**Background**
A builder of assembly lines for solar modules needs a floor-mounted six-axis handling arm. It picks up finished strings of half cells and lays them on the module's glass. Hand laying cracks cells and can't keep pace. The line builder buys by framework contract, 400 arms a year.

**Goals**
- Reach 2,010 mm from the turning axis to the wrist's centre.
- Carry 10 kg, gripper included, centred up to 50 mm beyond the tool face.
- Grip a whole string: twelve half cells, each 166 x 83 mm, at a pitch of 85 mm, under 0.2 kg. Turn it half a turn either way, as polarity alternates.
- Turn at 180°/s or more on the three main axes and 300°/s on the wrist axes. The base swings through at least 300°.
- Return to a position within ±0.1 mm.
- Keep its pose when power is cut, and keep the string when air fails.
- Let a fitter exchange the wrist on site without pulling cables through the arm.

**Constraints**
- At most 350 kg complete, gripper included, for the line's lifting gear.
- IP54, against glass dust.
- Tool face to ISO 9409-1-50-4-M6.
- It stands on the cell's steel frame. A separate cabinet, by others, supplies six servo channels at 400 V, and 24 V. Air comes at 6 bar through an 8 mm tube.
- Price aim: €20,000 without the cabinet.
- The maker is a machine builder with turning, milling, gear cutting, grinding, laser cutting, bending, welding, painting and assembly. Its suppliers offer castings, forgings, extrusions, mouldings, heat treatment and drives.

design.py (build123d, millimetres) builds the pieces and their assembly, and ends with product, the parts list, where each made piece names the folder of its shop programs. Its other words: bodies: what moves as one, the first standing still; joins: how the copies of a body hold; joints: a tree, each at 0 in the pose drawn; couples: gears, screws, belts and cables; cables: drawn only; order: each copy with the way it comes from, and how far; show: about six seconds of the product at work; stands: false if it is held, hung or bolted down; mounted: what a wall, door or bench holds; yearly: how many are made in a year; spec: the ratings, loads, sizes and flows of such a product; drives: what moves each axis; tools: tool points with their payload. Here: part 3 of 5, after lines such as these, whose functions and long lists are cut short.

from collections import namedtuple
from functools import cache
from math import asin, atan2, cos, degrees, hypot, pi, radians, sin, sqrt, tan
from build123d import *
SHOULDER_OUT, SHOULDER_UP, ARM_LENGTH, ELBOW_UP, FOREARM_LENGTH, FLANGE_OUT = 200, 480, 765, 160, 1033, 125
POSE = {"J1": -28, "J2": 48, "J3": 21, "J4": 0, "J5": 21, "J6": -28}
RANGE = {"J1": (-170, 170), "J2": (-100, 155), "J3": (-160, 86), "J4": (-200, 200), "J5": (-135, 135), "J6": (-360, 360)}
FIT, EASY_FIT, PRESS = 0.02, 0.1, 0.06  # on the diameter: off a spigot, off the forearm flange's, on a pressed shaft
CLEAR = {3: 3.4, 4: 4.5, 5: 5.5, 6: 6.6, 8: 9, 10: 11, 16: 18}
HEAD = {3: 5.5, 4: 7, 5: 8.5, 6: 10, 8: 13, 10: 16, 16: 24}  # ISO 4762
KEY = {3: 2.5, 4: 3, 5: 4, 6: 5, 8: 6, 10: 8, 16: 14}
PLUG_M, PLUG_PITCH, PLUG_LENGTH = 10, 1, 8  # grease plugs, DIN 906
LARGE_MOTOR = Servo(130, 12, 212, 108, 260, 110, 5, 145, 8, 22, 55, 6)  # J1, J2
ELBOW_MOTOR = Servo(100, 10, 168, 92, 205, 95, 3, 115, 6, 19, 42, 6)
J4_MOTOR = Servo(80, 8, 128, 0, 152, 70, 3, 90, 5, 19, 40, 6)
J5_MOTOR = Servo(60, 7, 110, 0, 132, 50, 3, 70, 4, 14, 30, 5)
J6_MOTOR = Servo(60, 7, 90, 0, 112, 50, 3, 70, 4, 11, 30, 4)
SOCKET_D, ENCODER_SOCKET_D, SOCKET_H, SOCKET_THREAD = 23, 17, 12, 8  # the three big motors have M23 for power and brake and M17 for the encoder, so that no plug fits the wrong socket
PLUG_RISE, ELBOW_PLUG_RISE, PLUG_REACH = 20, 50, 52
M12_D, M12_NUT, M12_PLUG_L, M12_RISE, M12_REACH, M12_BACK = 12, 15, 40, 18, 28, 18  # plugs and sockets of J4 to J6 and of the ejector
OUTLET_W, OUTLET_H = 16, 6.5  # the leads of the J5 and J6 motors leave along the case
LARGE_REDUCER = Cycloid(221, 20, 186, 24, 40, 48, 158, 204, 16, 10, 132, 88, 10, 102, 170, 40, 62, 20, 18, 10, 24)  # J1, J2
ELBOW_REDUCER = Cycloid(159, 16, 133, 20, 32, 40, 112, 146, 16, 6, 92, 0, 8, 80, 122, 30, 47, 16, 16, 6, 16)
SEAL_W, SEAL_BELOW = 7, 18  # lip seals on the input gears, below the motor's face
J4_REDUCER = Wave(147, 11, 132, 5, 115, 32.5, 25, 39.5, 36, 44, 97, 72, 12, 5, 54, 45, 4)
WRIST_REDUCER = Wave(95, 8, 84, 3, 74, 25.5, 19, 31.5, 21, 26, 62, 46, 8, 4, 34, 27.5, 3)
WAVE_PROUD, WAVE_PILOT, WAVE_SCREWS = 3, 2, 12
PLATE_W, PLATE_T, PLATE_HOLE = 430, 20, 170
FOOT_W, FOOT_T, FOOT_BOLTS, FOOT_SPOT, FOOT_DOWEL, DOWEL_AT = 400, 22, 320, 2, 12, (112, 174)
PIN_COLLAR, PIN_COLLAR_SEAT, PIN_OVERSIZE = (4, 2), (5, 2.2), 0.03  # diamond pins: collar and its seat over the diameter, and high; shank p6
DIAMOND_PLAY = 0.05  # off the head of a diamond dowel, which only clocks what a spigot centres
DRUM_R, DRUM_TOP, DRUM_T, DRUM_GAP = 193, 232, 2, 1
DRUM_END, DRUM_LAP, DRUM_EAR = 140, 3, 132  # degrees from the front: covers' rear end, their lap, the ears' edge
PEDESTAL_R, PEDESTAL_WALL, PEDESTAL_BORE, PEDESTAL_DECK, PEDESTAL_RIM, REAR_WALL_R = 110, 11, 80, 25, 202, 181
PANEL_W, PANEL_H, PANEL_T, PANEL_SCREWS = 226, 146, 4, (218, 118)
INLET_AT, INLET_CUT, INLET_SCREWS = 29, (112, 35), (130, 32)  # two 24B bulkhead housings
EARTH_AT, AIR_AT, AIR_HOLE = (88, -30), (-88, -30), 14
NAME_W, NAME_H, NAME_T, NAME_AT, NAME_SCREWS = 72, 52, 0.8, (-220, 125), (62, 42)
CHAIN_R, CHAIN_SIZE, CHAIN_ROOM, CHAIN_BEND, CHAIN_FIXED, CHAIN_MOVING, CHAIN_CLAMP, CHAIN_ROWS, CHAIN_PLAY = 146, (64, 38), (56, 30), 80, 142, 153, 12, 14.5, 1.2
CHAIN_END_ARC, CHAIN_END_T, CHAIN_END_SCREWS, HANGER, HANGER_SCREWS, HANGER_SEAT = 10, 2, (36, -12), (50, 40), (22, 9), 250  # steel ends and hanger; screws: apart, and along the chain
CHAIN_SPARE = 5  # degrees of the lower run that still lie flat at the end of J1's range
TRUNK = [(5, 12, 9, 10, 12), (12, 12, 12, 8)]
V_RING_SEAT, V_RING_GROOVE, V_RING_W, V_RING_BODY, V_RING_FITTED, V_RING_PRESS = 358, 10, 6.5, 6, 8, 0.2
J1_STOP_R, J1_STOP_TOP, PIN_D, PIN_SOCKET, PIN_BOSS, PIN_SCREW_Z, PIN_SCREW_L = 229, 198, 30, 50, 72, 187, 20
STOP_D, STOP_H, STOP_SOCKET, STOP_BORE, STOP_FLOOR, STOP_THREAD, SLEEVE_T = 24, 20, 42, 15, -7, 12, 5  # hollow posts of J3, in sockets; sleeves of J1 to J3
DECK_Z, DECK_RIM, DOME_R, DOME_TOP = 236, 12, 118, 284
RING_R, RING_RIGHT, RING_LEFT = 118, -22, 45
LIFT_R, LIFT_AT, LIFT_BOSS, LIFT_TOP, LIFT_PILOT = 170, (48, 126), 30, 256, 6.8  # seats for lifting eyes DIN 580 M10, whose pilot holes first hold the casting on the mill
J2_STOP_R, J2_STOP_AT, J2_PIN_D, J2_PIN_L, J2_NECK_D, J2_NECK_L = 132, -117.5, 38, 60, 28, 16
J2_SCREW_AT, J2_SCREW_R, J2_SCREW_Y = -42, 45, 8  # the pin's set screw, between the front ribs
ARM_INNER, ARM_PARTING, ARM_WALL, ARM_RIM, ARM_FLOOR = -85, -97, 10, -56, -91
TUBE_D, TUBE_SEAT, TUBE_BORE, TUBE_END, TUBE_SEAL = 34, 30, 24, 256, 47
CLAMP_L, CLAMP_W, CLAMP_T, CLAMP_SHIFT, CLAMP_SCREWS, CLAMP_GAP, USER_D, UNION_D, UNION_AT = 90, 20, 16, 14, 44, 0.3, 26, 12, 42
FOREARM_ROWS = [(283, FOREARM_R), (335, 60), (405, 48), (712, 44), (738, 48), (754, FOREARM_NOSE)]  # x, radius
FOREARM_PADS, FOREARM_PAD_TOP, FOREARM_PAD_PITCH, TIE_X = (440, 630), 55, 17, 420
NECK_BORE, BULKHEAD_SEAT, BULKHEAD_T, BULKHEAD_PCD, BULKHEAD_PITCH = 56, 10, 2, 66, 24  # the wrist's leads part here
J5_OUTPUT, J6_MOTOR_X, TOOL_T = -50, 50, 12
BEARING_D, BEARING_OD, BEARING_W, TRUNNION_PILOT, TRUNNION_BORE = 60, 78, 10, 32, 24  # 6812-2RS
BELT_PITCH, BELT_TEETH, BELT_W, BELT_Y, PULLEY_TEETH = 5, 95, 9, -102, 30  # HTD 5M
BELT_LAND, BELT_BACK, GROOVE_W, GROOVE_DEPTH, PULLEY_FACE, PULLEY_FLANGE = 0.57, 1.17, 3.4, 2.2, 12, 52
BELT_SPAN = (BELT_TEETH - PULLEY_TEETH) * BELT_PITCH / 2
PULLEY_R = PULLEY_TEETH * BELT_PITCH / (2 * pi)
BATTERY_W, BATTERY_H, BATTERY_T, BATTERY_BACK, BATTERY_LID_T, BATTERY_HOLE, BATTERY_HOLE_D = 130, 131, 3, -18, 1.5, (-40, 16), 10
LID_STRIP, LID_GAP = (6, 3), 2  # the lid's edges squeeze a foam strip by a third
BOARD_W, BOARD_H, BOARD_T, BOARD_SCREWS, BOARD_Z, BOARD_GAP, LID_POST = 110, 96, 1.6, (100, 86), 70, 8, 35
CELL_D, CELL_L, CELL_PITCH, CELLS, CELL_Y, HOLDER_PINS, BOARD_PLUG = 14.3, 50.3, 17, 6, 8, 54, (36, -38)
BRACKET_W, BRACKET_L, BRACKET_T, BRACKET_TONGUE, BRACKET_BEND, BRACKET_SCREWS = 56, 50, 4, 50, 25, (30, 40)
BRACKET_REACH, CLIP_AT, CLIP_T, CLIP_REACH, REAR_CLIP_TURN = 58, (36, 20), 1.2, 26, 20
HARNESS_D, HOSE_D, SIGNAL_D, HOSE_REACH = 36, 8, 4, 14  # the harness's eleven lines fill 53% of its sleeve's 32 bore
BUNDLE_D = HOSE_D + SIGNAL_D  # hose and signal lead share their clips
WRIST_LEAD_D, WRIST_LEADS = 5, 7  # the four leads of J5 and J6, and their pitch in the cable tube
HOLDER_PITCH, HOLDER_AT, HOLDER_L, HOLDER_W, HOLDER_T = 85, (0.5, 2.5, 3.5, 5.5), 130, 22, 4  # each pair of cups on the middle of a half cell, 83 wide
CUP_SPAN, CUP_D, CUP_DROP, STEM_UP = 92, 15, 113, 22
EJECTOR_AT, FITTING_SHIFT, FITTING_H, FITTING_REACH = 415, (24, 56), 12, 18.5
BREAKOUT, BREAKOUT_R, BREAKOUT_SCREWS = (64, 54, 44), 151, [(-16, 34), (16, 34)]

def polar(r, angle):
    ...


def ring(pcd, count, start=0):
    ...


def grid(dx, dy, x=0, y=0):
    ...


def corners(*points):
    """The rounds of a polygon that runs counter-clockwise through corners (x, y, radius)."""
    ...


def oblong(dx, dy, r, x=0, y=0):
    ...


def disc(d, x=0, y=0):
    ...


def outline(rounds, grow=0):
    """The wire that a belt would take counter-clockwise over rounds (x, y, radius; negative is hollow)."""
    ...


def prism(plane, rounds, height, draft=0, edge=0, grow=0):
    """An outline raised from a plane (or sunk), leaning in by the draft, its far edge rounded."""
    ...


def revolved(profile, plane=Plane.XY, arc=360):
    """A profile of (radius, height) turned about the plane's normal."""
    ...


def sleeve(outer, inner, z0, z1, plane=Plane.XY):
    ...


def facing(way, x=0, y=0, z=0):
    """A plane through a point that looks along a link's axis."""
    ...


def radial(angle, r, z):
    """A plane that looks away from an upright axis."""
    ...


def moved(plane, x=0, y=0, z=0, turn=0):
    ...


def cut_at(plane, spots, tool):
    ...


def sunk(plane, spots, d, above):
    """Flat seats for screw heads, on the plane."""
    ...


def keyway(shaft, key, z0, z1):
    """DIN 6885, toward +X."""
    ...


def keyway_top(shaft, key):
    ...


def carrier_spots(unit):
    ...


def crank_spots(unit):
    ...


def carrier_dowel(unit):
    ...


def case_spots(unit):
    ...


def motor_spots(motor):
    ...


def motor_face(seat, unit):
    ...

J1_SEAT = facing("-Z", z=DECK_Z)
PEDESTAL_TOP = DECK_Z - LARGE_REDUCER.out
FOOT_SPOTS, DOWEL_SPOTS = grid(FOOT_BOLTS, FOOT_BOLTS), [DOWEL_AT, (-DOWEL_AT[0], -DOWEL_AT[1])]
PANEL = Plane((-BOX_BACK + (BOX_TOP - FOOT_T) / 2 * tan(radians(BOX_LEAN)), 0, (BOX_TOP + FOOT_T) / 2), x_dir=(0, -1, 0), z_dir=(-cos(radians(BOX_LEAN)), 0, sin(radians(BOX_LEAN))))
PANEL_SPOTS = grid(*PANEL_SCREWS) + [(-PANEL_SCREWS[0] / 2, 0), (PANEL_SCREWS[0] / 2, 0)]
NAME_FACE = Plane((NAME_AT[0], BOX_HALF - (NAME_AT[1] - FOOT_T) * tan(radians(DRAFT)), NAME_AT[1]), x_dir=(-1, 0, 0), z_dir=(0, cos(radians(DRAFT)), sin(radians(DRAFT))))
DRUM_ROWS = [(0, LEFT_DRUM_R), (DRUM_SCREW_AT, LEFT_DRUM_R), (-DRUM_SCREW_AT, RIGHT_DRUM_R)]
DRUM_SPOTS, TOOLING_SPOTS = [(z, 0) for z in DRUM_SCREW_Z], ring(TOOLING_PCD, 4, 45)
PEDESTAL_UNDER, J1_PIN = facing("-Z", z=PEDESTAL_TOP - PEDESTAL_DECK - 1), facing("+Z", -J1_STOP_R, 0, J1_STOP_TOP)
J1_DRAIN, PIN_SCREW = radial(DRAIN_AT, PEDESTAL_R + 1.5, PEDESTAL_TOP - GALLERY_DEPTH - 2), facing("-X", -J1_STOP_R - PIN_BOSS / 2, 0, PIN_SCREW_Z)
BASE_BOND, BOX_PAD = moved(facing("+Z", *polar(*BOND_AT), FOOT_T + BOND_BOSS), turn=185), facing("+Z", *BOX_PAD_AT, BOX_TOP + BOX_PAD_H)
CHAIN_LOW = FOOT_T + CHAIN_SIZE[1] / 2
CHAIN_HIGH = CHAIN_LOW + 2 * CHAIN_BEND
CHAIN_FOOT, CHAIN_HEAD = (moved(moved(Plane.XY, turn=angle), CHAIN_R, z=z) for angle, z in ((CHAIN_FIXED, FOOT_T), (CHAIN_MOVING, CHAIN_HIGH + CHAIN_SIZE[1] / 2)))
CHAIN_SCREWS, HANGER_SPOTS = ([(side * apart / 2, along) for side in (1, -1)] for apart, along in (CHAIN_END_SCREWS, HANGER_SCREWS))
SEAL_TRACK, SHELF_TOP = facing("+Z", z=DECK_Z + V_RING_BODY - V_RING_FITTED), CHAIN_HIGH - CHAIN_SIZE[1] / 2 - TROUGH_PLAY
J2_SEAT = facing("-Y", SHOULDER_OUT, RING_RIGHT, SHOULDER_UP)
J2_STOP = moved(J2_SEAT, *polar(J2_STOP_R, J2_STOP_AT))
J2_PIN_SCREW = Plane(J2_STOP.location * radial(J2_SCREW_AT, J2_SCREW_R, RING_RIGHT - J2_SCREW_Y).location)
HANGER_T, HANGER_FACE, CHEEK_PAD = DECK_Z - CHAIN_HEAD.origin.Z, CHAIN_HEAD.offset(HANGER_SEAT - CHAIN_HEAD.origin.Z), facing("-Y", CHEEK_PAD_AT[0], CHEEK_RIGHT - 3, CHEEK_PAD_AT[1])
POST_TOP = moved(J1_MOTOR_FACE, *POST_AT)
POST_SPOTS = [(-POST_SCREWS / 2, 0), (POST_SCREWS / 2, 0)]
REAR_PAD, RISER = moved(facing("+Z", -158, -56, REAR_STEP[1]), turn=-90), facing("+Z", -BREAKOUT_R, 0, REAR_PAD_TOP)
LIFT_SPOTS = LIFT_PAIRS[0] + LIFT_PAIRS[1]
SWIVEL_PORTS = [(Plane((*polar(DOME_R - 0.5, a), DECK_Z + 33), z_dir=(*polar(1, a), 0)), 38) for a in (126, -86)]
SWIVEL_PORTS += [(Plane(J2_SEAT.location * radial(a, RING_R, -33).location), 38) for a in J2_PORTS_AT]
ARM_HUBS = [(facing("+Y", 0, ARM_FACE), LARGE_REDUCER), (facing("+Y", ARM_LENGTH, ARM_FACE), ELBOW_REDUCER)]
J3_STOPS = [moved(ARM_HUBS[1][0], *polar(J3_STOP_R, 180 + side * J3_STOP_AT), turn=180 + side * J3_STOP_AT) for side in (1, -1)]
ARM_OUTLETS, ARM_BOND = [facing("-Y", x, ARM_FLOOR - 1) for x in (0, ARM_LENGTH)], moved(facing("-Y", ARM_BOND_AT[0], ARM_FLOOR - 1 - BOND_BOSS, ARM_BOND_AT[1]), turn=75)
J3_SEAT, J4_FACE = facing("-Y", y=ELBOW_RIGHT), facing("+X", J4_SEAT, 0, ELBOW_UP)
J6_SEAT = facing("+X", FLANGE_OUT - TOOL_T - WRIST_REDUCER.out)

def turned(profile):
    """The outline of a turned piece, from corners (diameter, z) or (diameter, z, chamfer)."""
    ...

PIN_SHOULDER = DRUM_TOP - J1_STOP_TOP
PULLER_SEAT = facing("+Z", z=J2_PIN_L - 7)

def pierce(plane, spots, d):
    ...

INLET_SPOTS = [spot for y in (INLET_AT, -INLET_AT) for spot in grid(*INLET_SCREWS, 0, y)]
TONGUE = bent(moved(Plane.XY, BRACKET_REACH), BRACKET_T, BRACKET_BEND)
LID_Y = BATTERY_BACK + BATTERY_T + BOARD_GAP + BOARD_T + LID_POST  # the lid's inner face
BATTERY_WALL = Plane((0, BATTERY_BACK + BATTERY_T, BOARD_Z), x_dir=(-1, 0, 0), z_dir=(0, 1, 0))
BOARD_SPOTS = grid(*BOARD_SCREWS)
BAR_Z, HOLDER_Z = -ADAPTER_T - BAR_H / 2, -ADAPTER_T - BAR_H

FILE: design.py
STEM_SPOTS = [(0, CUP_SPAN / 2), (0, -CUP_SPAN / 2)]


def make_cup_holder():
    with BuildPart() as holder:
        with BuildSketch():
            RectangleRounded(HOLDER_W, HOLDER_L, 4)
            Circle(CLEAR[6] / 2, mode=Mode.SUBTRACT)
            with Locations(*STEM_SPOTS):
                Circle(8.4 / 2, mode=Mode.SUBTRACT)
        extrude(amount=HOLDER_T)
    return holder.part


# ================================================================ bought: fasteners
def hexagon(flats, z0, z1):
    return prism(Plane.XY.offset(z0), [(*polar(flats / sqrt(3), 60 * k), 0) for k in range(6)], z1 - z0)


def rod(d, z0, z1, plane=Plane.XY):
    return sleeve(d, 0, z0, z1, plane)


def solid_of(*adds, less=()):
    with BuildPart() as part:
        add(list(adds))
        if less:
            add(list(less), mode=Mode.SUBTRACT)
    return part.part


@cache
def make_screw(standard, m, length):
    tip = 0.12 * m
    shank = [(0, -length), (m / 2 - tip, -length), (m / 2, tip - length), (m / 2, 0)]
    if standard == "ISO4762":
        return solid_of(revolved([*shank, (HEAD[m] / 2, 0), (HEAD[m] / 2, 0.9 * m), (HEAD[m] / 2 - 0.1 * m, m), (0, m)]), less=[hexagon(KEY[m], 0.45 * m, m)])
    if standard == "ISO7380":
        return solid_of(revolved([*shank, (0.95 * m, 0), (0.95 * m, 0.08 * m), (0.75 * m, 0.35 * m), (0.4 * m, 0.55 * m), (0, 0.55 * m)]), less=[hexagon(0.62 * m, 0.15 * m, m)])
    if standard == "ISO4017":
        return solid_of(revolved([*shank, (0, 0)]), hexagon({4: 7, 8: 13}[m], 0, 0.68 * m))
    return solid_of(revolved([*shank, (0, 0)]), less=[hexagon(m / 2, -m / 2, 0)])  # ISO4026


def make_nut(m, flats, height):
    return solid_of(hexagon(flats, 0, height), less=[rod(m, 0, height)])


def make_washer(outer, inner, t):
    return solid_of(sleeve(outer, inner, 0, t))


def make_dowel(d, length):
    return solid_of(revolved(turned([(0, 0), (d, 0, 0.08 * d), (d, length, 0.08 * d), (0, length)])))


def diamond(d):
    return corners((d / 3, 0, 0), (d / 8, d / 2, 0), (-d / 8, d / 2, 0), (-d / 3, 0, 0), (-d / 8, -d / 2, 0), (d / 8, -d / 2, 0))


def make_diamond_pin(d, length, shank):
    """Over its shank and collar it bears on two lands only, toward +Y and -Y."""
    return solid_of(make_dowel(d + PIN_OVERSIZE, shank + 1), rod(d + PIN_COLLAR[0], shank, shank + PIN_COLLAR[1]), make_dowel(d, length) & prism(Plane.XY.offset(shank), diamond(d), length))


def make_diamond_dowel(d, length):
    """Its round half is pressed in; the other bears on two lands only, toward +Y and -Y."""
    return solid_of(make_dowel(d + PIN_OVERSIZE, length / 2), make_dowel(d - DIAMOND_PLAY, length) & prism(Plane.XY.offset(length / 4), diamond(d), length))


def make_standoff(length, stud):
    return solid_of(hexagon(5.5, 0, length), rod(3, -stud, 0), less=[rod(3, length - 7, length)])


def make_grease_plug():
    return solid_of(rod(PLUG_M, -PLUG_LENGTH, 0), less=[hexagon(5, -4, 0)])


def make_slot_nut():
    """Its face bears on the slot's lips at z = 0."""
    section = corners((-6.5, 0, 0), (-6.5, -2.5, 0), (-4.3, -5, 0), (4.3, -5, 0), (6.5, -2.5, 0), (6.5, 0, 0))
    return solid_of(prism(facing("+X", -10), section, 20), less=[rod(6, -5, 0)])


def make_stop_sleeve(d, length):
    return solid_of(sleeve(d + 2 * SLEEVE_T, d - 0.4, 0, length))


# ================================================================ bought: servo motors; z = 0 is the flange's face, the shaft looks down
def motor_sizes(motor):
    """Bore of the case for the stator, the stator's ends, and the rear of the brake."""
    return round(0.8 * motor.frame), motor.flange + 6, round(0.66 * motor.body), motor.body - 6


def large_sockets(motor):
    """Thread and end face of the power socket and of the encoder's."""
    return [(d, facing("+X", motor.frame / 2 + SOCKET_H, 0, z - 24)) for d, z in ((SOCKET_D, motor.body), (ENCODER_SOCKET_D, motor.length))]


def small_sockets(motor):
    return [facing("+Y", 0, motor.frame / 2 + SOCKET_H, z) for z in (motor.body - 16, motor.length - 12)]


def lead_outlet(motor):
    """The face from which the two leads leave, toward the flange."""
    return facing("-Z", (motor.frame + OUTLET_H) / 2, 0, motor.body - OUTLET_W / 2)


@cache
def make_motor_case(motor):
    half, notch = motor.frame / 2, motor.pcd / sqrt(8) - HEAD[motor.screw] / 2 - 1.5
    bore, low, _, rear = motor_sizes(motor)
    high = round(0.78 * motor.body)  # the ribs end under the brake's housing
    section = corners(*[(x * c - y * s, x * s + y * c, r) for c, s in ring(2, 4) for x, y, r in ((half, notch, 2), (notch, notch, 3), (notch, half, 2))])
    with BuildPart() as case:
        add([prism(Plane.XY, oblong(motor.frame, motor.frame, 0.09 * motor.frame), motor.flange), rod(motor.pilot - FIT, -motor.pilot_h, 0)])
        add(prism(Plane.XY.offset(motor.flange), section, high + 4 - motor.flange, grow=-0.6))
        add(prism(Plane.XY.offset(high + 4), section, motor.body - high - 4))
        if motor.cap:
            add(prism(Plane.XY.offset(motor.body), disc(motor.cap), motor.length - motor.body, 6, 8))
            sunk(facing("+Z", z=motor.length - 8), ring(0.78 * motor.cap, 4, 45), 10, 8)
            add([rod(d, -SOCKET_H - 22, 0, plane) for d, plane in large_sockets(motor)])
        else:
            add(prism(Plane.XY.offset(motor.body), section, motor.length - motor.body, grow=-1))
            add([rod(M12_D, -SOCKET_H - 2, 0, plane) for plane in small_sockets(motor)] if motor == J4_MOTOR else prism(lead_outlet(motor), oblong(OUTLET_H + 2, OUTLET_W, 2, -1), -OUTLET_W))
        add([prism(moved(Plane.XY, z=low, turn=90 * k), oblong(4, 0.04 * motor.frame, 0, half - 0.6, side * 0.36 * notch), high - low) for k in range(4) for side in range(-2, 3)], mode=Mode.SUBTRACT)
        pierce(Plane.XY.offset(motor.flange - 6), motor_spots(motor), CLEAR[motor.screw])
        add(revolved([(0, -motor.pilot_h), (motor.shaft / 2 + 1.2, -motor.pilot_h), (motor.shaft / 2 + 1.2, 1), (motor.shaft + 1, 1), (motor.shaft + 1, low), (bore / 2, low), (bore / 2, rear), (motor.shaft / 2 + 1.2, rear),
                      (motor.shaft / 2 + 1.2, motor.body), (0.3 * motor.frame, motor.body), (0.3 * motor.frame, motor.length - 3), (0, motor.length - 3)]), mode=Mode.SUBTRACT)
    return case.part


def make_motor_stator(motor):
    bore, low, high, _ = motor_sizes(motor)
    return solid_of(revolved(turned([(0.62 * bore, low + 1, 2), (0.92 * bore, low + 1, 2), (0.92 * bore, low + 9), (bore, low + 9), (bore, high - 8), (0.92 * bore, high - 8), (0.92 * bore, high, 2), (0.62 * bore, high, 2),
                                     (0.62 * bore, high - 8), (0.56 * bore, high - 8), (0.56 * bore, low + 9), (0.62 * bore, low + 9)])))


def make_motor_bearing(motor):
    return solid_of(sleeve(2 * motor.shaft + 2, motor.shaft + 2.05, 1, motor.flange + 6))


def make_motor_brake(motor):
    """Spring-applied, with the rear bearing in its end plate."""
    bore, _, high, rear = motor_sizes(motor)
    return solid_of(revolved(turned([(motor.shaft + 2.05, high + 6), (0.8 * bore, high + 6), (0.8 * bore, high + 11), (bore, high + 11), (bore, rear), (motor.shaft + 2.05, rear)])))


def make_motor_encoder(motor):
    return solid_of(sleeve(0.56 * motor.frame, 8.1, motor.body, motor.body + 0.6 * (motor.length - motor.body)))


END_SCREW = {LARGE_MOTOR: 6, ELBOW_MOTOR: 5, J6_MOTOR: 4}  # tapped shaft ends


def make_motor_rotor(motor):
    """Shaft, magnets and the key, which looks along +X."""
    bore, low, high, rear = motor_sizes(motor)
    shaft, magnets, end, neck = motor.shaft - FIT, 0.56 * bore - 1, motor.body + 0.5 * (motor.length - motor.body), -motor.pilot_h - 4
    key = prism(facing("+X", z=(neck - motor.shaft_l) / 2), [(0, y * ((motor.shaft_l + neck) / 2 - 2 - motor.key / 2), motor.key / 2) for y in (-1, 1)], keyway_top(motor.shaft, motor.key) - 0.3)
    return solid_of(revolved(turned([(0, -motor.shaft_l), (shaft, -motor.shaft_l, 0.8), (shaft, neck), (motor.shaft + 2, neck), (motor.shaft + 2, low + 9), (magnets, low + 9), (magnets, high - 8), (motor.shaft + 2, high - 8),
                                     (motor.shaft + 2, rear), (8, rear), (8, end), (0, end)])), key, less=[rod(END_SCREW[motor], -motor.shaft_l, 18 - motor.shaft_l)] if motor in END_SCREW else ())


def make_motor_plug(d, rise):
    """Right-angled plug for a thread of that size; z = 0 is the socket's end, the cable leaves along +X."""
    barrel = facing("+X", z=rise)
    return solid_of(revolved(turned([(0, -SOCKET_THREAD), (d + 5, -SOCKET_THREAD, 1), (d + 5, 6, 1), (d, 6), (d, rise + 12, 5), (0, rise + 12)])),
                    revolved(turned([(0, 0), (d - 2, 0), (d - 2, PLUG_REACH - 14), (d + 1, PLUG_REACH - 14), (d + 1, PLUG_REACH, 3), (0, PLUG_REACH)]), barrel), less=[rod(d, -SOCKET_THREAD, 0)])


def make_small_plug():
    """Straight M12 plug; z = 0 is the socket's end."""
    return solid_of(revolved(turned([(M12_D, -SOCKET_THREAD), (M12_NUT, -SOCKET_THREAD, 0.5), (M12_NUT, 3, 0.5), (13, 3), (13, M12_PLUG_L - 16), (9, M12_PLUG_L - SOCKET_THREAD), (0, M12_PLUG_L - SOCKET_THREAD), (0, 0), (M12_D, 0)])))


def make_small_angled_plug():
    """Its cable leaves along +X."""
    return solid_of(revolved(turned([(M12_D, -SOCKET_THREAD), (M12_NUT, -SOCKET_THREAD, 0.5), (M12_NUT, 3, 0.5), (13, 3), (13, M12_RISE + 7, 3), (0, M12_RISE + 7), (0, 0), (M12_D, 0)])), rod(11, 0, M12_REACH, facing("+X", z=M12_RISE)))


def make_panel_socket():
    """M12, on a motor's lead; z = 0 is the face that bears on the bulkhead."""
    return solid_of(rod(M12_D, 0, BULKHEAD_T + 4 + SOCKET_THREAD), hexagon(14, -4, 0), rod(11, -M12_BACK, -4))


# ================================================================ bought: cycloidal reducers, drawn without their teeth
def cycloid_levels(unit):
    """Where the two discs begin, meet and end, and the diameter under the main bearings."""
    low, high = 13 - unit.back, unit.out - 2.1 * unit.out_screw - 4
    return low, (low + high) / 2, high, unit.out_pcd + unit.out_screw + 2


def carrier_posts(unit, grow=0):
    low, _, high, inner = cycloid_levels(unit)
    return [rod(0.16 * unit.carrier + grow, low - 1, high + 1, moved(Plane.XY, *spot)) for spot in ring(0.68 * unit.carrier, 3)]


O_RING_CORD, O_RING_Z = 3, -8


def make_reducer_case(unit):
    body, groove = unit.body - FIT, unit.body - 1.6 * O_RING_CORD
    with BuildPart() as case:
        add(revolved(turned([(unit.carrier + 1, -unit.back), (body, -unit.back, 1), (body, O_RING_Z - 2), (groove, O_RING_Z - 2), (groove, O_RING_Z + 2), (body, O_RING_Z + 2), (body, 0), (unit.flange, 0, 0.5),
                             (unit.flange, unit.flange_t, 0.5), (body, unit.flange_t), (body, unit.front, 1), (unit.carrier + 9, unit.front), (unit.carrier + 9, unit.front - 6), (unit.carrier + 1, unit.front - 6)])))
        cut_at(Plane.XY, case_spots(unit), rod(CLEAR[unit.screw], 0, unit.flange_t))
    return case.part


def make_reducer_carrier(unit):
    low, _, high, inner = cycloid_levels(unit)
    with BuildPart() as carrier:
        add([sleeve(inner, unit.pinion + 10, -unit.back, low), *carrier_posts(unit)])
        add(revolved(turned([(unit.pinion + 10, high), (inner, high), (inner, high + 9), (unit.carrier - FIT, high + 9), (unit.carrier - FIT, unit.out, 1), (unit.pinion + 10, unit.out)])))
        cut_at(Plane.XY, crank_spots(unit), rod(0.12 * unit.carrier, -unit.back, unit.out))
        cut_at(Plane.XY, carrier_dowel(unit), rod(unit.dowel, unit.out - unit.dowel_l / 2 - 1, unit.out))
        cut_at(Plane.XY, carrier_spots(unit), rod(unit.out_screw, unit.out - 2.1 * unit.out_screw, unit.out))
    return carrier.part


def make_reducer_disc(unit):
    low, middle, _, _ = cycloid_levels(unit)
    posts = [Pos(0, 0, -low) * post for post in carrier_posts(unit, 5)]
    return solid_of(sleeve(unit.carrier, unit.pinion + 10, 0.2, middle - low - 0.2), less=[*posts, *[rod(0.12 * unit.carrier, 0, 30, moved(Plane.XY, *spot)) for spot in crank_spots(unit)]])


def make_reducer_crank(unit):
    gear, high = 0.58 * unit.carrier - unit.pinion - 0.6, cycloid_levels(unit)[2]
    return solid_of(rod(0.12 * unit.carrier, -unit.back - 2, high + 8), rod(gear, -unit.back - 10, -unit.back - 2))


def make_reducer_bearing(unit):
    return solid_of(sleeve(unit.carrier + 1, cycloid_levels(unit)[3] + 0.05, 0.1, 8.9))


def make_input_gear(unit, motor):
    end, floor, hub = motor.pilot_h + 4 - unit.motor, motor.shaft_l - unit.motor, -unit.back - 13
    return solid_of(revolved(turned([(motor.shaft, end, 0.5), (unit.hub, end, 0.5), (unit.hub, hub, 2), (unit.pinion, hub), (unit.pinion, 2 - unit.back, 1), (CLEAR[END_SCREW[motor]], 2 - unit.back), (CLEAR[END_SCREW[motor]], floor), (motor.shaft, floor)])),
                    less=[keyway(motor.shaft, motor.key, end, floor)])


# ================================================================ bought: hollow strain wave units, drawn without their teeth
def make_wave_case(unit, sealed=True):
    """A unit that isn't sealed is open toward its motor, and has no input bearings."""
    body, top, mouth = unit.body - FIT, unit.out - WAVE_PROUD, unit.shaft + 0.1 if sealed else 0.8 * unit.body - 2
    with BuildPart() as case:
        add(revolved(turned([(mouth, -unit.depth), (body, -unit.depth, 0.8), (body, 0), (unit.flange, 0), (unit.flange, unit.flange_t), (body, unit.flange_t), (body, top, 0.8), (unit.out_d + 0.1, top), (unit.out_d + 0.1, 2),
                             (0.8 * unit.body, 2), (0.8 * unit.body, 7 - unit.depth), (mouth, 7 - unit.depth)])))
        cut_at(Plane.XY, ring(unit.pcd, WAVE_SCREWS), rod(unit.screw + 0.5, 0, unit.flange_t))
        if unit == J4_REDUCER:  # it closes the gears' grease room
            add(sleeve(unit.body, unit.body - 1.6 * O_RING_CORD, O_RING_Z - 2, O_RING_Z + 2), mode=Mode.SUBTRACT)
    return case.part


def make_wave_output(unit, start):
    """The output disc, and under it the flexspline's cup."""
    cup = 0.8 * unit.body - 0.4
    with BuildPart() as output:
        add(revolved(turned([(unit.shaft + 0.1, 2.3), (cup - 2, 2.3), (cup - 2, 8 - unit.depth), (cup, 8 - unit.depth), (cup, 2.3), (unit.out_d - FIT, 2.3), (unit.out_d - FIT, unit.out, 0.5), (unit.shaft + 0.1, unit.out)])))
        cut_at(Plane.XY, ring(unit.out_pcd, unit.out_n, start), rod(unit.out_screw, unit.out - 1.5 * unit.out_screw, unit.out))
    return output.part


def make_wave_input(unit):
    """The hollow shaft with its wave generator."""
    cam, end = 0.8 * unit.body - 2.8, -unit.depth - 0.4
    with BuildPart() as shaft:
        add(revolved(turned([(unit.bore, -unit.low), (unit.in_d, -unit.low, 0.3), (unit.in_d, end), (unit.shaft, end), (unit.shaft, 8 - unit.depth), (cam, 8 - unit.depth), (cam, 17 - unit.depth), (unit.shaft, 17 - unit.depth),
                             (unit.shaft, unit.out + 1, 0.5), (unit.bore, unit.out + 1)])))
        cut_at(Plane.XY, ring(unit.in_pcd, 6), rod(unit.in_screw, -unit.low, 4.5 - unit.low))
    return shaft.part


# J6's wave generator centres itself in the flexspline: an Oldham ring drives it from the hub on the motor's shaft, with play across and along.
# The hub passes through it and keeps it against its thrust by a retaining ring, which is drawn as one with the hub
HUB_D, HUB_FLANGE, HUB_ENDS = 20, 30, (J6_MOTOR_X + J6_MOTOR.pilot_h + 4 - J6_SEAT.origin.X, J6_MOTOR_X + J6_MOTOR.shaft_l + 0.5 - J6_SEAT.origin.X)
OLDHAM_TOP, OLDHAM_T, OLDHAM_DOG, OLDHAM_PLAY = 8 - WRIST_REDUCER.depth, 6, (5, 2), 0.3
OLDHAM_LOW = OLDHAM_TOP - OLDHAM_T
GENERATOR_T, HUB_RING, HUB_RECESS, HUB_NOSE = 9, (25, 1.2), 17, 1.5  # the ring across and thick; the recess for the shaft's end washer; the hub beyond the ring


def oldham_dogs(turn, z0, z1, grow=0):
    return prism(moved(Plane.XY, z=z0, turn=turn), oblong(2 * HUB_FLANGE, OLDHAM_DOG[0] + grow, 0), z1 - z0) & sleeve(HUB_FLANGE + grow, HUB_D + 1 - grow, z0, z1)


def make_wave_hub():
    low, shoulder, catch = HUB_ENDS[0], OLDHAM_LOW - OLDHAM_PLAY, OLDHAM_TOP + GENERATOR_T + OLDHAM_PLAY
    return solid_of(sleeve(HUB_D, J6_MOTOR.shaft, *HUB_ENDS), sleeve(HUB_D, HUB_RECESS, HUB_ENDS[1], catch + HUB_RING[1] + HUB_NOSE), sleeve(HUB_RING[0], HUB_D, catch, catch + HUB_RING[1]),
                    sleeve(HUB_FLANGE, HUB_D, shoulder - 3, shoulder), oldham_dogs(0, shoulder, shoulder + OLDHAM_DOG[1]), less=[keyway(J6_MOTOR.shaft, J6_MOTOR.key, low, HUB_ENDS[1])])


def make_oldham_ring():
    top = OLDHAM_TOP - OLDHAM_PLAY
    return solid_of(sleeve(HUB_FLANGE, HUB_D + 1, OLDHAM_LOW, top), oldham_dogs(90, top, top + OLDHAM_DOG[1]), less=[oldham_dogs(0, OLDHAM_LOW, OLDHAM_LOW + OLDHAM_DOG[1], FIT)])


def make_wave_generator():
    slots = prism(Plane.XY.offset(OLDHAM_TOP), oblong(OLDHAM_DOG[0] + FIT, HUB_FLANGE + 2, 0), OLDHAM_DOG[1])
    return solid_of(sleeve(0.8 * WRIST_REDUCER.body - 2.8, HUB_D + 1, OLDHAM_TOP, OLDHAM_TOP + GENERATOR_T), less=[slots])


# ================================================================ bought: seals, bearing, belt
def make_lip_seal(shaft, bore):
    """DIN 3760 A; the open side looks up, at the grease."""
    r, h, w = shaft / 2, (bore - shaft) / 2, SEAL_W
    shell = [(0.93, 0), (1, 0.1), (1, 0.9), (0.93, 1), (0.76, 1), (0.72, 0.95), (0.72, 0.28)]
    lip = [(0.3, 0.28), (0.25, 0.42), (0.36, 0.8), (0.3, 0.95), (0.23, 0.95), (0, 0.76), (0, 0.68), (0.2, 0.28), (0.22, 0)]
    return solid_of(revolved([(r + a * h, b * w) for a, b in shell] + [(r + a * w, b * w) for a, b in lip]))


def make_o_ring(unit):
    with BuildPart() as seal:
        Torus((unit.body - 2 * O_RING_CORD + 1) / 2 + O_RING_CORD / 2, O_RING_CORD / 2)
    return seal.part


def make_deck_seal():
    """V-ring, with its back at z = 0. Free, it is 315 inside and 10.5 high; the seat stretches it, and the track bends its lip back."""
    tip = -V_RING_FITTED - V_RING_PRESS
    body, lip = [(0, 0), (V_RING_W, 0), (V_RING_W, 1 - V_RING_BODY), (2, 1 - V_RING_BODY)], [(V_RING_W + 1.6, tip + 1), (V_RING_W + 1.3, tip), (0, -V_RING_BODY)]
    return solid_of(revolved([(V_RING_SEAT / 2 + out, z) for out, z in body + lip]))


def make_lid_seal():
    """Stuck on the battery bracket's wall and floor, under the lid's edges; drawn at its free height."""
    (w, t), wall, half, top = LID_STRIP, BATTERY_BACK + BATTERY_T, BATTERY_W / 2 - 0.75, BATTERY_H - 0.75
    front = LID_Y + (BATTERY_LID_T + w) / 2
    section = corners((wall, BATTERY_T, BATTERY_T), (front, BATTERY_T, 0), (front, BATTERY_T + t, 0), (wall + t, BATTERY_T + t, 0), (wall + t, top, 0), (wall, top, 0))
    return solid_of(prism(facing("+X", -half), section, 2 * half), less=[prism(Plane.XY, oblong(2 * (half - w), front - w - BATTERY_BACK, 0, 0, (front - w + BATTERY_BACK) / 2), top - w)])


def make_cable_tie():
    """Round the forearm, the hose and the signal lead."""
    (x0, r0), (x1, r1), across = FOREARM_ROWS[2], FOREARM_ROWS[3], facing("+X", TIE_X)
    rounds = [(0, 0, r0 + (r1 - r0) * (TIE_X - x0) / (x1 - x0)), (FOREARM_PAD_PITCH - HOSE_REACH, FOREARM_PAD_TOP + BUNDLE_D / 2 + 1.5, BUNDLE_D / 2 + 0.2)]
    return solid_of(prism(across, rounds, 4.8, grow=1.2), prism(across, oblong(5, 8, 1, -rounds[0][2] - 2.5), 4.8), less=[prism(across, rounds, 4.8)])


def make_bearing_ring(outer):
    middle, play = (BEARING_D + BEARING_OD) / 4, 0.02 if outer else -0.02
    race = [(middle + out + play, BEARING_W / 2 + side * (half + play)) for out, half, side in ((0, 2.5, -1), (2, 1.5, -1), (2, 1.5, 1), (0, 2.5, 1))]
    seat = (BEARING_OD if outer else BEARING_D) / 2
    return solid_of(revolved([(seat, 0), (middle + play, 0), *race, (middle + play, BEARING_W), (seat, BEARING_W)]))


def make_belt():
    """Round its two pulleys, the first at the origin."""
    def on(s, h):
        half, r = BELT_TEETH * BELT_PITCH / 2, PULLEY_R + h
        u = s % half
        x, y = (u, r) if u < BELT_SPAN else (BELT_SPAN + r * sin((u - BELT_SPAN) / PULLEY_R), r * cos((u - BELT_SPAN) / PULLEY_R))
        return (x, y, 0) if s < half else (BELT_SPAN - x, -y, 0)

    tooth = [(-1.6, -BELT_LAND), (-0.9, -BELT_LAND - 1.8), (0.9, -BELT_LAND - 1.8), (1.6, -BELT_LAND)]
    inside = Wire.make_polygon([on((k + 0.5) * BELT_PITCH + u, h) for k in range(BELT_TEETH) for u, h in tooth])
    with BuildPart() as belt:
        extrude(Face(outline([(x, 0, PULLEY_R + BELT_BACK) for x in (0, BELT_SPAN)]), [inside]), amount=BELT_W / 2, both=True)
    return belt.part


# ================================================================ bought: electrics and air
INLET_H = 29


def make_inlet(depth):
    """Bulkhead housing 24B with its insert, whose face lies so deep, and two locking levers."""
    levers = [prism(facing("-Y", side * 56, 25, 22), oblong(9, 16, 3), 50) for side in (1, -1)]
    return solid_of(prism(Plane.XY, oblong(140, 43, 4), 4), prism(Plane.XY, oblong(120, 43, 5), INLET_H), prism(Plane.XY, oblong(104, 32, 2), -14), *levers,
                    less=[prism(Plane.XY.offset(INLET_H - depth), oblong(112, 35, 3), depth), *[rod(CLEAR[4], 0, 4, moved(Plane.XY, *spot)) for spot in grid(*INLET_SCREWS)]])


def make_air_inlet():
    return solid_of(hexagon(17, 0, 6), rod(13, 6, 16), rod(AIR_HOLE, -20, 0), less=[rod(6, -20, 16)])


def make_breakout():
    """The potted junction in which the harness branches; its case and foot are one die casting."""
    return solid_of(prism(Plane.XY, oblong(*BREAKOUT[:2], 8), BREAKOUT[2], 1, 4), prism(Plane.XY, oblong(48, 30, 6, 0, 26), 4), less=[rod(CLEAR[5], 0, 4, moved(Plane.XY, *spot)) for spot in BREAKOUT_SCREWS])


CHAIN_BIGHT = CHAIN_FIXED - CHAIN_END_ARC - CHAIN_SPARE - (RANGE["J1"][1] - POSE["J1"]) / 2  # the bight travels half as far as J1
TRUNK_SPOTS = [(d, sum(row[:k]) + d / 2 - sum(row) / 2 + CHAIN_PLAY * (k - (len(row) - 1) / 2), side * CHAIN_ROWS / 2) for row, side in zip(TRUNK, (-1, 1)) for k, d in enumerate(row)]  # size, outward, inward of the bend


def in_bight(turn, out, inward):
    """A point in the chain's bend, seen from the base: radius, angle and height."""
    r = CHAIN_BEND - inward
    return CHAIN_R + out, CHAIN_BIGHT - degrees(r * sin(radians(turn)) / CHAIN_R), CHAIN_LOW + CHAIN_BEND - r * cos(radians(turn))


def make_chain(moving):
    """The upper run, which goes with the swivel base, or the lower run with the bight; the links are drawn as one tube"""
    low, high = (end - CHAIN_END_ARC - CHAIN_BIGHT for end in (CHAIN_FIXED, CHAIN_MOVING + POSE["J1"]))
    run = lambda arc, turn: [(arc * (k + 1) / round(arc / 10), turn) for k in range(round(arc / 10))]
    stations = run(low, 0)[::-1] + [(0, turn) for turn in range(0, 181, 15)] + run(high, 180)
    section = lambda size, along, turn: Wire.make_polygon([(*polar(r, angle + along), z) for r, angle, z in (in_bight(turn, *at) for at in grid(*size))])
    outside, room = (Solid.make_loft([section(size, *station) for station in stations], ruled=True) for size in (CHAIN_SIZE, CHAIN_ROOM))
    with BuildPart() as chain:
        add(outside - room)
        split(bisect_by=Plane.XY.offset(SHELF_TOP + 1.5), keep=Keep.TOP if moving else Keep.BOTTOM)
    return chain.part


def make_chain_end(moving):
    """A steel channel that is screwed down by its floor, and the clamp that grips the cables."""
    end, z, side = (CHAIN_MOVING, CHAIN_HIGH, -1) if moving else (CHAIN_FIXED, CHAIN_LOW, 1)
    (w, h), t, start = CHAIN_SIZE, CHAIN_END_T, moved(Plane.XY, turn=end - CHAIN_END_ARC)
    clamp = Plane((*polar(CHAIN_R, end), z), x_dir=(*polar(1, end), 0), z_dir=(*polar(-1, end + 90), 0))
    with BuildPart() as bracket:
        add(revolved(grid(w, h, CHAIN_R, z), start, CHAIN_END_ARC))
        add(revolved(grid(w - 2 * t, h, CHAIN_R, z + side * t)), mode=Mode.SUBTRACT)
        add(prism(clamp, oblong(w, h, 0), -CHAIN_CLAMP))
        add([rod(d + 0.4, -CHAIN_CLAMP, 0, moved(clamp, out, side * inward)) for d, out, inward in TRUNK_SPOTS], mode=Mode.SUBTRACT)
        pierce(CHAIN_HEAD if moving else CHAIN_FOOT, CHAIN_SCREWS, CLEAR[6])
    return bracket.part


def make_clip(d, reach, band=12, m=5):
    """Rubber-lined P-clip: its screw stands on the origin, the cable runs along X, toward -Y of it."""
    eye, outer = facing("+X", -band / 2, -reach, d / 2 + 1.5), d + 3
    return solid_of(rod(outer, 0, band, eye), prism(Plane.XY, oblong(band, reach + 6, 1, 0, 3 - reach / 2), 2 * CLIP_T), less=[rod(d + 0.4, 0, band, eye), rod(CLEAR[m], 0, 2 * CLIP_T)])


def make_user_plug():
    return solid_of(revolved(turned([(0, -34), (18, -34), (22, -16), (28, -16, 1), (28, -10.2), (USER_D, -10.2), (USER_D, 10.2), (30, 10.2, 1), (30, 34, 1), (25, 34), (25, 66), (SOCKET_D, 66), (SOCKET_D, 74), (0, 74)])))


def make_user_cap():
    return solid_of(revolved(turned([(SOCKET_D, 0), (27, 0, 1), (27, 16), (21, 18), (21, 34), (26, 34), (26, 46, 2), (0, 46), (0, 8), (SOCKET_D, 8)])))


def make_union():
    return solid_of(revolved(turned([(6, -20), (15, -20, 1), (15, -10.2), (UNION_D, -10.2), (UNION_D, 10.2), (15, 10.2), (15, 20, 1), (6, 20)])))


def make_grommet():
    return solid_of(revolved(turned([(6, -1.5), (BATTERY_HOLE_D, -1.5), (11.8, -0.5), (11.8, 0), (BATTERY_HOLE_D, 0), (BATTERY_HOLE_D, BATTERY_T), (13, BATTERY_T), (13, BATTERY_T + 1.5), (6, BATTERY_T + 1.5)])))


def make_sealing_insert(spots):
    """Drawn 2 mm larger than the bore of cable tube or trunnion, which squeezes it onto the leads"""
    return solid_of(revolved(turned([(0, 0), (TUBE_BORE + 2, 0), (TUBE_BORE + 2, 12, 1.5), (0, 12)])), less=[rod(WRIST_LEAD_D, 0, 12, moved(Plane.XY, *spot)) for spot in spots])


LUG_T, LUG_REACH = 0.8, 24


def make_earth_lug():
    """Its barrel looks along +X."""
    barrel = facing("+X", z=2.4)
    return solid_of(prism(Plane.XY, [(0, 0, 7), (15, 0, 2)], LUG_T), rod(4.6, 12, LUG_REACH, barrel), less=[rod(8.4, 0, LUG_T), rod(3.5, 18, LUG_REACH, barrel)])


def make_cell_holder():
    length = CELL_L + 7
    return solid_of(prism(Plane.XY, oblong(CELL_PITCH - 0.6, length, 1), 12.5), less=[rod(CELL_D, -CELL_L / 2, CELL_L / 2, facing("+Y", z=CELL_D / 2 + 1.5)), prism(Plane.XY.offset(CELL_D / 2 + 1.5), oblong(CELL_D - 0.8, CELL_L, 0), 9)])


def make_cell():
    return solid_of(revolved(turned([(0, 0), (CELL_D, 0, 0.4), (CELL_D, CELL_L - 1.2, 0.4), (5.1, CELL_L - 1.2), (5.1, CELL_L), (0, CELL_L)])))


CUP_H, RESTRICTOR = 11, 0.5  # an open cup draws 1.5 l/min of the ejector's 40
STEM_DOWN = CUP_DROP + HOLDER_Z - CUP_H


def make_stem():
    """Level compensator; z = 0 is the holder's top. Its rod, which springs back 10 mm, is one piece with its guide"""
    return solid_of(revolved(turned([(2, STEM_UP), (6, STEM_UP, 0.5), (6, 12), (8, 12), (8, -11), (6.4, -11), (6.4, 8 - STEM_DOWN), (7.6, 8 - STEM_DOWN), (7.6, -STEM_DOWN), (5, -STEM_DOWN), (5, 5 - STEM_DOWN), (2, 5 - STEM_DOWN)])), hexagon(12, 0, 4), rod(2, STEM_UP - 4, STEM_UP - 2), less=[rod(2, 0, 4), rod(RESTRICTOR, 0, STEM_UP)])

def make_cup():
    return solid_of(revolved(turned([(2, 4.5), (5, 4.5), (5, 0), (8, 0), (8, -6.5), (CUP_D, 0.5 - CUP_H), (CUP_D, -CUP_H), (CUP_D - 1, -CUP_H), (5, 1.8 - CUP_H), (2, 1.8 - CUP_H)])))


def make_fitting():
    barrel = facing("+X", z=FITTING_H)
    return solid_of(rod(5, -4, 0), hexagon(8, 0, 4), rod(10.5, 4, FITTING_H + 5.5), rod(10, 0, FITTING_REACH, barrel), less=[rod(2.5, -4, FITTING_H + 1.5), rod(2.4, 0, 6, barrel), rod(4, 6, FITTING_REACH, barrel)])


EJECTOR_H, EJECTOR_REACH = 18, 34
EJECTOR_SOCKET = facing("+X", EJECTOR_REACH - 4, -19, EJECTOR_H)


def make_ejector():
    """Its valves and its switch lie beside the nozzle."""
    barrel = facing("+X", z=EJECTOR_H)
    return solid_of(rod(8, -5, 0), hexagon(13, 0, 7), prism(Plane.XY.offset(7), oblong(40, 38, 3, 0, -9), 22), rod(15, -34, EJECTOR_REACH, barrel), rod(M12_D, -12, 0, EJECTOR_SOCKET),
                    less=[rod(4, -5, EJECTOR_H + 2.5), rod(3, -34, 20, barrel), rod(HOSE_D, 20, EJECTOR_REACH, barrel)])


# ================================================================ where each copy sits, in the order of assembly
SLOPE = radians(POSE["J2"] + POSE["J3"])  # the cups stand on the glass at z = 0; the cell's frame holds the base plate higher
FOOT_Z = CUP_DROP + FLANGE_OUT + FOREARM_LENGTH * sin(SLOPE) - ELBOW_UP * cos(SLOPE) - ARM_LENGTH * cos(radians(POSE["J2"])) - SHOULDER_UP
BASE = Pos(0, 0, FOOT_Z) * Rot(0, 0, 180)
SWIVEL = BASE * Rot(0, 0, POSE["J1"])
ARM = SWIVEL * Pos(SHOULDER_OUT, 0, SHOULDER_UP) * Rot(0, POSE["J2"] - 90, 0)
ELBOW = ARM * Pos(ARM_LENGTH, 0, 0) * Rot(0, POSE["J3"] + 90, 0)
FOREARM = ELBOW * Pos(0, 0, ELBOW_UP) * Rot(POSE["J4"], 0, 0)
FORK = FOREARM * Pos(FOREARM_LENGTH, 0, 0)
WRIST = FORK * Rot(0, POSE["J5"], 0)
TOOL = WRIST * Rot(POSE["J6"], 0, 0)
BAR = TOOL * facing("-X", FLANGE_OUT).location
COPIES = {}  # piece: [(body, location)]
SCREW_NAMES = {"ISO4762": "Cap screw", "ISO7380": "Button screw", "ISO4017": "Hexagon bolt", "ISO4026": "Set screw"}
SCREWS, PRESSED = {}, []  # name: sizes; [pin, what it is pressed into]


def on(frame, plane=Plane.XY, z=0, turn=0):
    return frame * plane.location * Pos(0, 0, z) * Rot(0, 0, turn)


def spot(frame, x=0, y=0, z=0):
    return [round(v, 3) for v in (frame * Pos(x, y, z)).position]


def way(frame, x=0, y=0, z=1):
    return [round(v, 6) for v in ((frame * Pos(x, y, z)).position - frame.position).normalized()]


def place(piece, body, frame, spots=((0, 0),)):
    """Sets copies of a piece on a body, and gives their names."""
    known = COPIES.setdefault(piece, [])
    known += [(body, frame * Pos(*at)) for at in spots]
    return [f"{piece}-{k + 1}" for k in range(len(known) - len(spots), len(known))]


def step(names, frame, travel, *toward):
    return {"put": names, "from": way(frame, *toward), "travel": travel}


def put(piece, body, frame, travel, spots=((0, 0),), toward=()):
    """Copies that come in along their own Z, unless another way is given."""
    return step(place(piece, body, frame, spots), frame, travel, *toward)


def screws(body, frame, spots, m, length, standard="ISO4762", travel=0):
    name = f"{SCREW_NAMES[standard]} M{m}x{length}"
    SCREWS[name] = standard, m, length
    return put(name, body, frame, travel or length + 5, spots)


def pin(piece, body, into, frame, at=(0, 0)):
    """A dowel, pressed into a copy."""
    pressed = put(piece, body, frame, 30, [at])
    PRESSED.append([*pressed["put"], into])
    return pressed


def sideways(lift, frame):
    """Each copy of a step comes in toward the frame's Z axis, and then along it."""
    steps = []
    for name in lift["put"]:
        piece, _, k = name.rpartition("-")
        at = (frame.inverse() * COPIES[piece][int(k) - 1][1]).position
        steps.append({"put": [name], "path": [[lift["travel"] * v for v in lift["from"]], [100 * v for v in way(frame, at.X, at.Y, 0)]]})
    return steps


def group(name, steps, frame, travel, *toward):
    """What is built aside, and then brought in."""
    return [{"group": name, "steps": steps}, step(["@" + name], frame, travel, *toward)]


def copies(piece, shape):
    return [location * shape for _, location in COPIES[piece]]


def screw_copies(piece):
    return copies(piece, make_screw(*SCREWS[piece]))


DOWN = (0, 0, -1)
MOTORS = {"Large motor": LARGE_MOTOR, "J3 motor": ELBOW_MOTOR, "J4 motor": J4_MOTOR, "J5 motor": J5_MOTOR, "J6 motor": J6_MOTOR}
CYCLOIDS = {"Large reducer": LARGE_REDUCER, "J3 reducer": ELBOW_REDUCER}
WAVES = {"J4 reducer": J4_REDUCER, "J5 reducer": WRIST_REDUCER, "J6 reducer": WRIST_REDUCER}


def servo(name, axis, body, face, turn=0, key=0):
    """A motor, with its sockets and its key turned as given."""
    fixed = [place(f"{name} {part}", body, on(face, turn=turn))[0] for part in ("case", "stator", "bearing", "brake", "encoder")]
    return {"put": fixed + place(f"{name} rotor", f"{axis} rotor", on(face, turn=key))}


def motor_screws(name, body, face, length):
    motor = MOTORS[name]
    return screws(body, on(face, z=motor.flange), motor_spots(motor), motor.screw, length)


def cycloid(name, axis, housing, carried, seat, turned_seat, length):
    """A cycloidal reducer with its O-ring and the lip seal behind it, screwed to its housing."""
    unit = CYCLOIDS[name]
    low, middle, high, _ = cycloid_levels(unit)
    parts = place(f"{name} case", housing, seat) + place(f"{name} carrier", carried, turned_seat) + place(f"{name} crank", carried, turned_seat, crank_spots(unit))
    parts += place(f"{name} disc", carried, turned_seat, [(0, 0, low), (0, 0, middle)]) + place(f"{name} bearing", housing, seat, [(0, 0, low - 9), (0, 0, high)])
    return [put(f"{name} lip seal", housing, on(seat, z=SEAL_BELOW - unit.motor), 40, toward=DOWN),
            *group(f"{axis} reducer", [{"put": parts}, put(f"{name} O-ring", housing, on(seat, z=O_RING_Z), 40, toward=DOWN)], seat, 100),
            screws(housing, on(seat, z=unit.flange_t), case_spots(unit), unit.screw, length)]


def geared_motor(name, reducer, axis, body, seat, turn, end_screw, length):
    """The input gear goes on the motor's shaft, and both into the reducer."""
    unit, motor = CYCLOIDS[reducer], MOTORS[name]
    face = on(seat, motor_face(Plane.XY, unit))
    bench = [servo(name, axis, body, face, turn), put(f"{reducer} input gear", f"{axis} rotor", seat, 60), screws(f"{axis} rotor", on(seat, z=2 - unit.back), [(0, 0)], END_SCREW[motor], end_screw)]
    return [*group(f"{axis} motor", bench, face, 110), motor_screws(name, body, face, length)]


def wave(name, housing, output, driver, seat, turned_seat):
    return place(f"{name} case", housing, seat) + place(f"{name} output", output, turned_seat) + place(f"{name} input", driver, seat)


def grease_plugs(body, frame, ports):
    return [put("Grease plug", body, on(frame, plane), 20) for plane, _ in ports]


def stop_post(body, frame):
    return [put("Stop post", body, frame, 50), screws(body, on(frame, z=STOP_FLOOR), [(0, 0)], 6, 45, travel=75), put("Stop sleeve", body, frame, 25)]


def stop_pin(piece, body, frame, screw, wall):
    """Its set screw comes through a wall that thick."""
    return [put(piece, body, frame, PIN_SOCKET + 15), screws(body, on(screw, z=PIN_SCREW_L - wall - FIT / 2), [(0, 0)], 6, PIN_SCREW_L, "ISO4026", wall + 5)]


def carrier_pin(unit, body, into, face):
    return pin(f"Dowel {unit.dowel}x{unit.dowel_l}", body, into, on(face, z=-unit.dowel_l / 2), carrier_dowel(unit)[0])


def earth_point(body, frame):
    """On bare metal."""
    return [put("Earth lug", body, frame, 20), put("Earth spring washer", body, on(frame, z=LUG_T), 20), screws(body, on(frame, z=LUG_T + 2), [(0, 0)], 8, 16)]


def hose_clip(body, frame):
    return [put("Hose clip", body, frame, 20), screws(body, on(frame, z=2 * CLIP_T), [(0, 0)], 5, 8)]


def clip_frame(pad, under=False, turn=0):
    """The harness clip on a bracket's tongue, or under it."""
    return on(pad, moved(TONGUE, *CLIP_AT), turn=turn) * (Rot(0, 180, 0) if under else Pos(0, 0, BRACKET_T))


def harness_bracket(name, body, pad, under=False, length=10, turn=0):
    clip = clip_frame(pad, under, turn)
    bench = [put("Harness bracket", body, pad, 20), put("Harness clip", body, clip, 20), screws(body, on(clip, z=2 * CLIP_T), [(0, 0)], 6, 16),
             put("Clip nut", body, on(clip, z=-BRACKET_T - 5.2), 20, toward=DOWN)]
    return [*group(name, bench, pad, 40), screws(body, on(pad, z=BRACKET_T), grid(*BRACKET_SCREWS), 5, length)]


# All socket screws are set with threadlocker; the cap screws are of class 12.9. Liquid gasket seals the input gears' screws, the three
# cycloidal carriers' faces, the J4 motor's flange and the joints of forearm and wrist, with the wrist's cap, lid and covers. Silicone seals
# the drum covers on curb, ears and seam, the connector plate, the junction and the battery lid's two corner reliefs
# J1 to J3 are greased from the motor's side, and the old grease leaves through the carrier: by J1's drain, and by the plugs in the arm's windows.
# ---------------------------------------------------------------- base, swivel base and upper arm
J1_AT, J2_AT, J3_AT, J4_AT = on(SWIVEL, J1_SEAT), on(SWIVEL, J2_SEAT), on(ELBOW, J3_SEAT), on(ELBOW, J4_FACE)
PANEL_AT = on(BASE, PANEL, PANEL_T)
EARTH_LUG_AT = on(PANEL_AT, facing("-Z", *EARTH_AT, -PANEL_T), turn=-90)
ORDER = [put("Base plate", "base", on(BASE, z=-PLATE_T), 50), pin("Base dowel", "base", "Base plate-1", on(BASE, z=2 - PLATE_T), DOWEL_SPOTS[0]),
         pin("Base diamond pin", "base", "Base plate-1", BASE * Pos(*DOWEL_SPOTS[1], 2 - PLATE_T) * Rot(0, 0, degrees(atan2(*DOWEL_AT[::-1]))))]
ORDER += group("turntable", [
    put("Swivel base", "swivel", SWIVEL, 50),
    *cycloid("Large reducer", "J1", "swivel", "base", J1_AT, on(BASE, J1_SEAT), 35),
    *cycloid("Large reducer", "J2", "swivel", "upper arm", J2_AT, on(ARM, facing("-Y", 0, RING_RIGHT)), 35),
    put("Deck seal", "swivel", on(SWIVEL, z=DECK_Z + V_RING_BODY), 80, toward=DOWN),
    *group("foot", [put("Base", "base", BASE, 50), carrier_pin(LARGE_REDUCER, "base", "Base-1", on(BASE, z=PEDESTAL_TOP)),
                    put("Grease plug", "base", on(BASE, PEDESTAL_UNDER), 20, TOOLING_SPOTS), put("Grease plug", "base", on(BASE, J1_DRAIN), 20), *earth_point("base", on(BASE, BASE_BOND)),
                    *group("chain", [{"put": place("Energy chain fixed run", "base", BASE) + place("Energy chain fixed end", "base", BASE) + place("Energy chain moving run", "swivel", BASE) + place("Energy chain moving end", "swivel", SWIVEL)},
                                     put("Chain hanger", "swivel", on(SWIVEL, CHAIN_HEAD), 20), *sideways(screws("swivel", on(SWIVEL, CHAIN_HEAD, -CHAIN_END_T) * Rot(0, 180, 0), CHAIN_SCREWS, 6, 12, "ISO7380", 55), BASE)], BASE, 230),
                    screws("base", on(BASE, CHAIN_FOOT, CHAIN_END_T), CHAIN_SCREWS, 6, 12, "ISO7380", 40)], BASE, 150, *DOWN),
    screws("base", on(BASE, facing("-Z", z=PEDESTAL_TOP - PEDESTAL_DECK + 1)), carrier_spots(LARGE_REDUCER), 10, 40)], BASE, 100)
# With the drum still open, the hanger is screwed to the deck, and the junction's nine tails are led down, laid into the chain, clamped and ended on the inlets.
ORDER += [screws("swivel", on(SWIVEL, HANGER_FACE), HANGER_SPOTS, 6, 25), put("Harness junction", "swivel", on(SWIVEL, RISER), 40), screws("swivel", on(SWIVEL, RISER, 4), BREAKOUT_SCREWS, 5, 12)]
ORDER += group("connectors", [
    put("Connector plate", "base", on(BASE, PANEL), 20),
    put("Inlet", "base", PANEL_AT, 30, [(0, -INLET_AT)]),
    put("Signal inlet", "base", PANEL_AT, 30, [(0, INLET_AT)]),
    screws("base", on(PANEL_AT, z=4), INLET_SPOTS, 4, 8),
    put("Air inlet", "base", PANEL_AT, 30, [AIR_AT]),
    put("Air inlet nut", "base", on(PANEL_AT, z=-PANEL_T - 4), 30, [AIR_AT], DOWN),
    put("Earth washer", "base", PANEL_AT, 20, [EARTH_AT]),
    put("Earth spring washer", "base", on(PANEL_AT, z=1.6), 20, [EARTH_AT]),
    screws("base", on(PANEL_AT, z=3.6), [EARTH_AT], 8, 16, "ISO4017"),
    put("Earth lug", "base", EARTH_LUG_AT, 20),
    put("Earth nut", "base", on(PANEL_AT, z=-PANEL_T - LUG_T - 6.8), 20, [EARTH_AT], DOWN)], PANEL_AT, 50)
ORDER += [screws("base", PANEL_AT, PANEL_SPOTS, 5, 12)]
ORDER += [put("Left drum cover", "base", BASE, 150, toward=(*polar(1, DRUM_END / 2), 0)), put("Right drum cover", "base", BASE, 150, toward=(*polar(1, -DRUM_END / 2), 0))]
ORDER += [screws("base", on(BASE, radial(angle, r + DRUM_T * (1 if angle else 2), 0)), DRUM_SPOTS, 5, 10, "ISO7380") for angle, r in DRUM_ROWS]
ORDER += sideways(put("Foot washer", "base", on(BASE, z=FOOT_T - FOOT_SPOT), 20, FOOT_SPOTS), BASE) + sideways(screws("base", on(BASE, z=FOOT_T - FOOT_SPOT + 3), FOOT_SPOTS, 16, 40), BASE)
ORDER += [put("Nameplate", "base", on(BASE, NAME_FACE), 20), screws("base", on(BASE, NAME_FACE, NAME_T), grid(*NAME_SCREWS), 3, 6, "ISO7380"),
          *stop_pin("Stop pin", "base", on(BASE, J1_PIN), on(BASE, PIN_SCREW), (PIN_BOSS - PIN_D) / 2), put("Stop sleeve", "base", on(BASE, J1_PIN, PIN_SHOULDER), 25),
          *stop_pin("Shoulder stop pin", "swivel", on(SWIVEL, J2_STOP), on(SWIVEL, J2_PIN_SCREW), J2_SCREW_R - J2_PIN_D / 2), screws("swivel", on(on(SWIVEL, J2_STOP), PULLER_SEAT), [(0, 0)], 6, 12, travel=25),
          put("Shoulder stop sleeve", "swivel", on(SWIVEL, J2_STOP, J2_PIN_L - J2_NECK_L), 25),
          *grease_plugs("swivel", SWIVEL, SWIVEL_PORTS), screws("swivel", on(SWIVEL, z=LIFT_TOP), LIFT_SPOTS, 10, 10, "ISO4026")]  # these close the lifting holes
ORDER += group("arm", [put("Upper arm", "upper arm", ARM, 50), *[carrier_pin(unit, "upper arm", "Upper arm-1", on(ARM, face)) for face, unit in ARM_HUBS],
                       *[put("Grease plug", "upper arm", on(ARM, outlet), 20, TOOLING_SPOTS) for outlet in ARM_OUTLETS], *earth_point("upper arm", on(ARM, ARM_BOND))], ARM, 80, 0, -1, 0)
ORDER += [screws("upper arm", on(ARM, facing("-Y", 0, ARM_FLOOR + 1)), carrier_spots(LARGE_REDUCER), 10, 40)]
ORDER += [s for stop in J3_STOPS for s in stop_post("upper arm", on(ARM, stop))]
ORDER += geared_motor("Large motor", "Large reducer", "J1", "swivel", J1_AT, 180, 40, 25) + geared_motor("Large motor", "Large reducer", "J2", "swivel", J2_AT, 90, 40, 25)

# ---------------------------------------------------------------- battery box and brackets
BATTERY_AT = on(SWIVEL, POST_TOP)
WALL_AT = on(BATTERY_AT, BATTERY_WALL)
BOARD_AT = on(WALL_AT, z=BOARD_GAP + BOARD_T)
LID_AT = on(BOARD_AT, z=LID_POST + BATTERY_LID_T)
ORDER += group("battery bracket", [put("Battery bracket", "swivel", BATTERY_AT, 20), put("Grommet", "swivel", BATTERY_AT, 20, [BATTERY_HOLE]), put("Battery lid seal", "swivel", BATTERY_AT, 30, toward=(0, 1, 1))], BATTERY_AT, 30)
ORDER += [screws("swivel", on(BATTERY_AT, z=BATTERY_T), POST_SPOTS, 6, 12), put("Short standoff", "swivel", WALL_AT, 20, BOARD_SPOTS)]
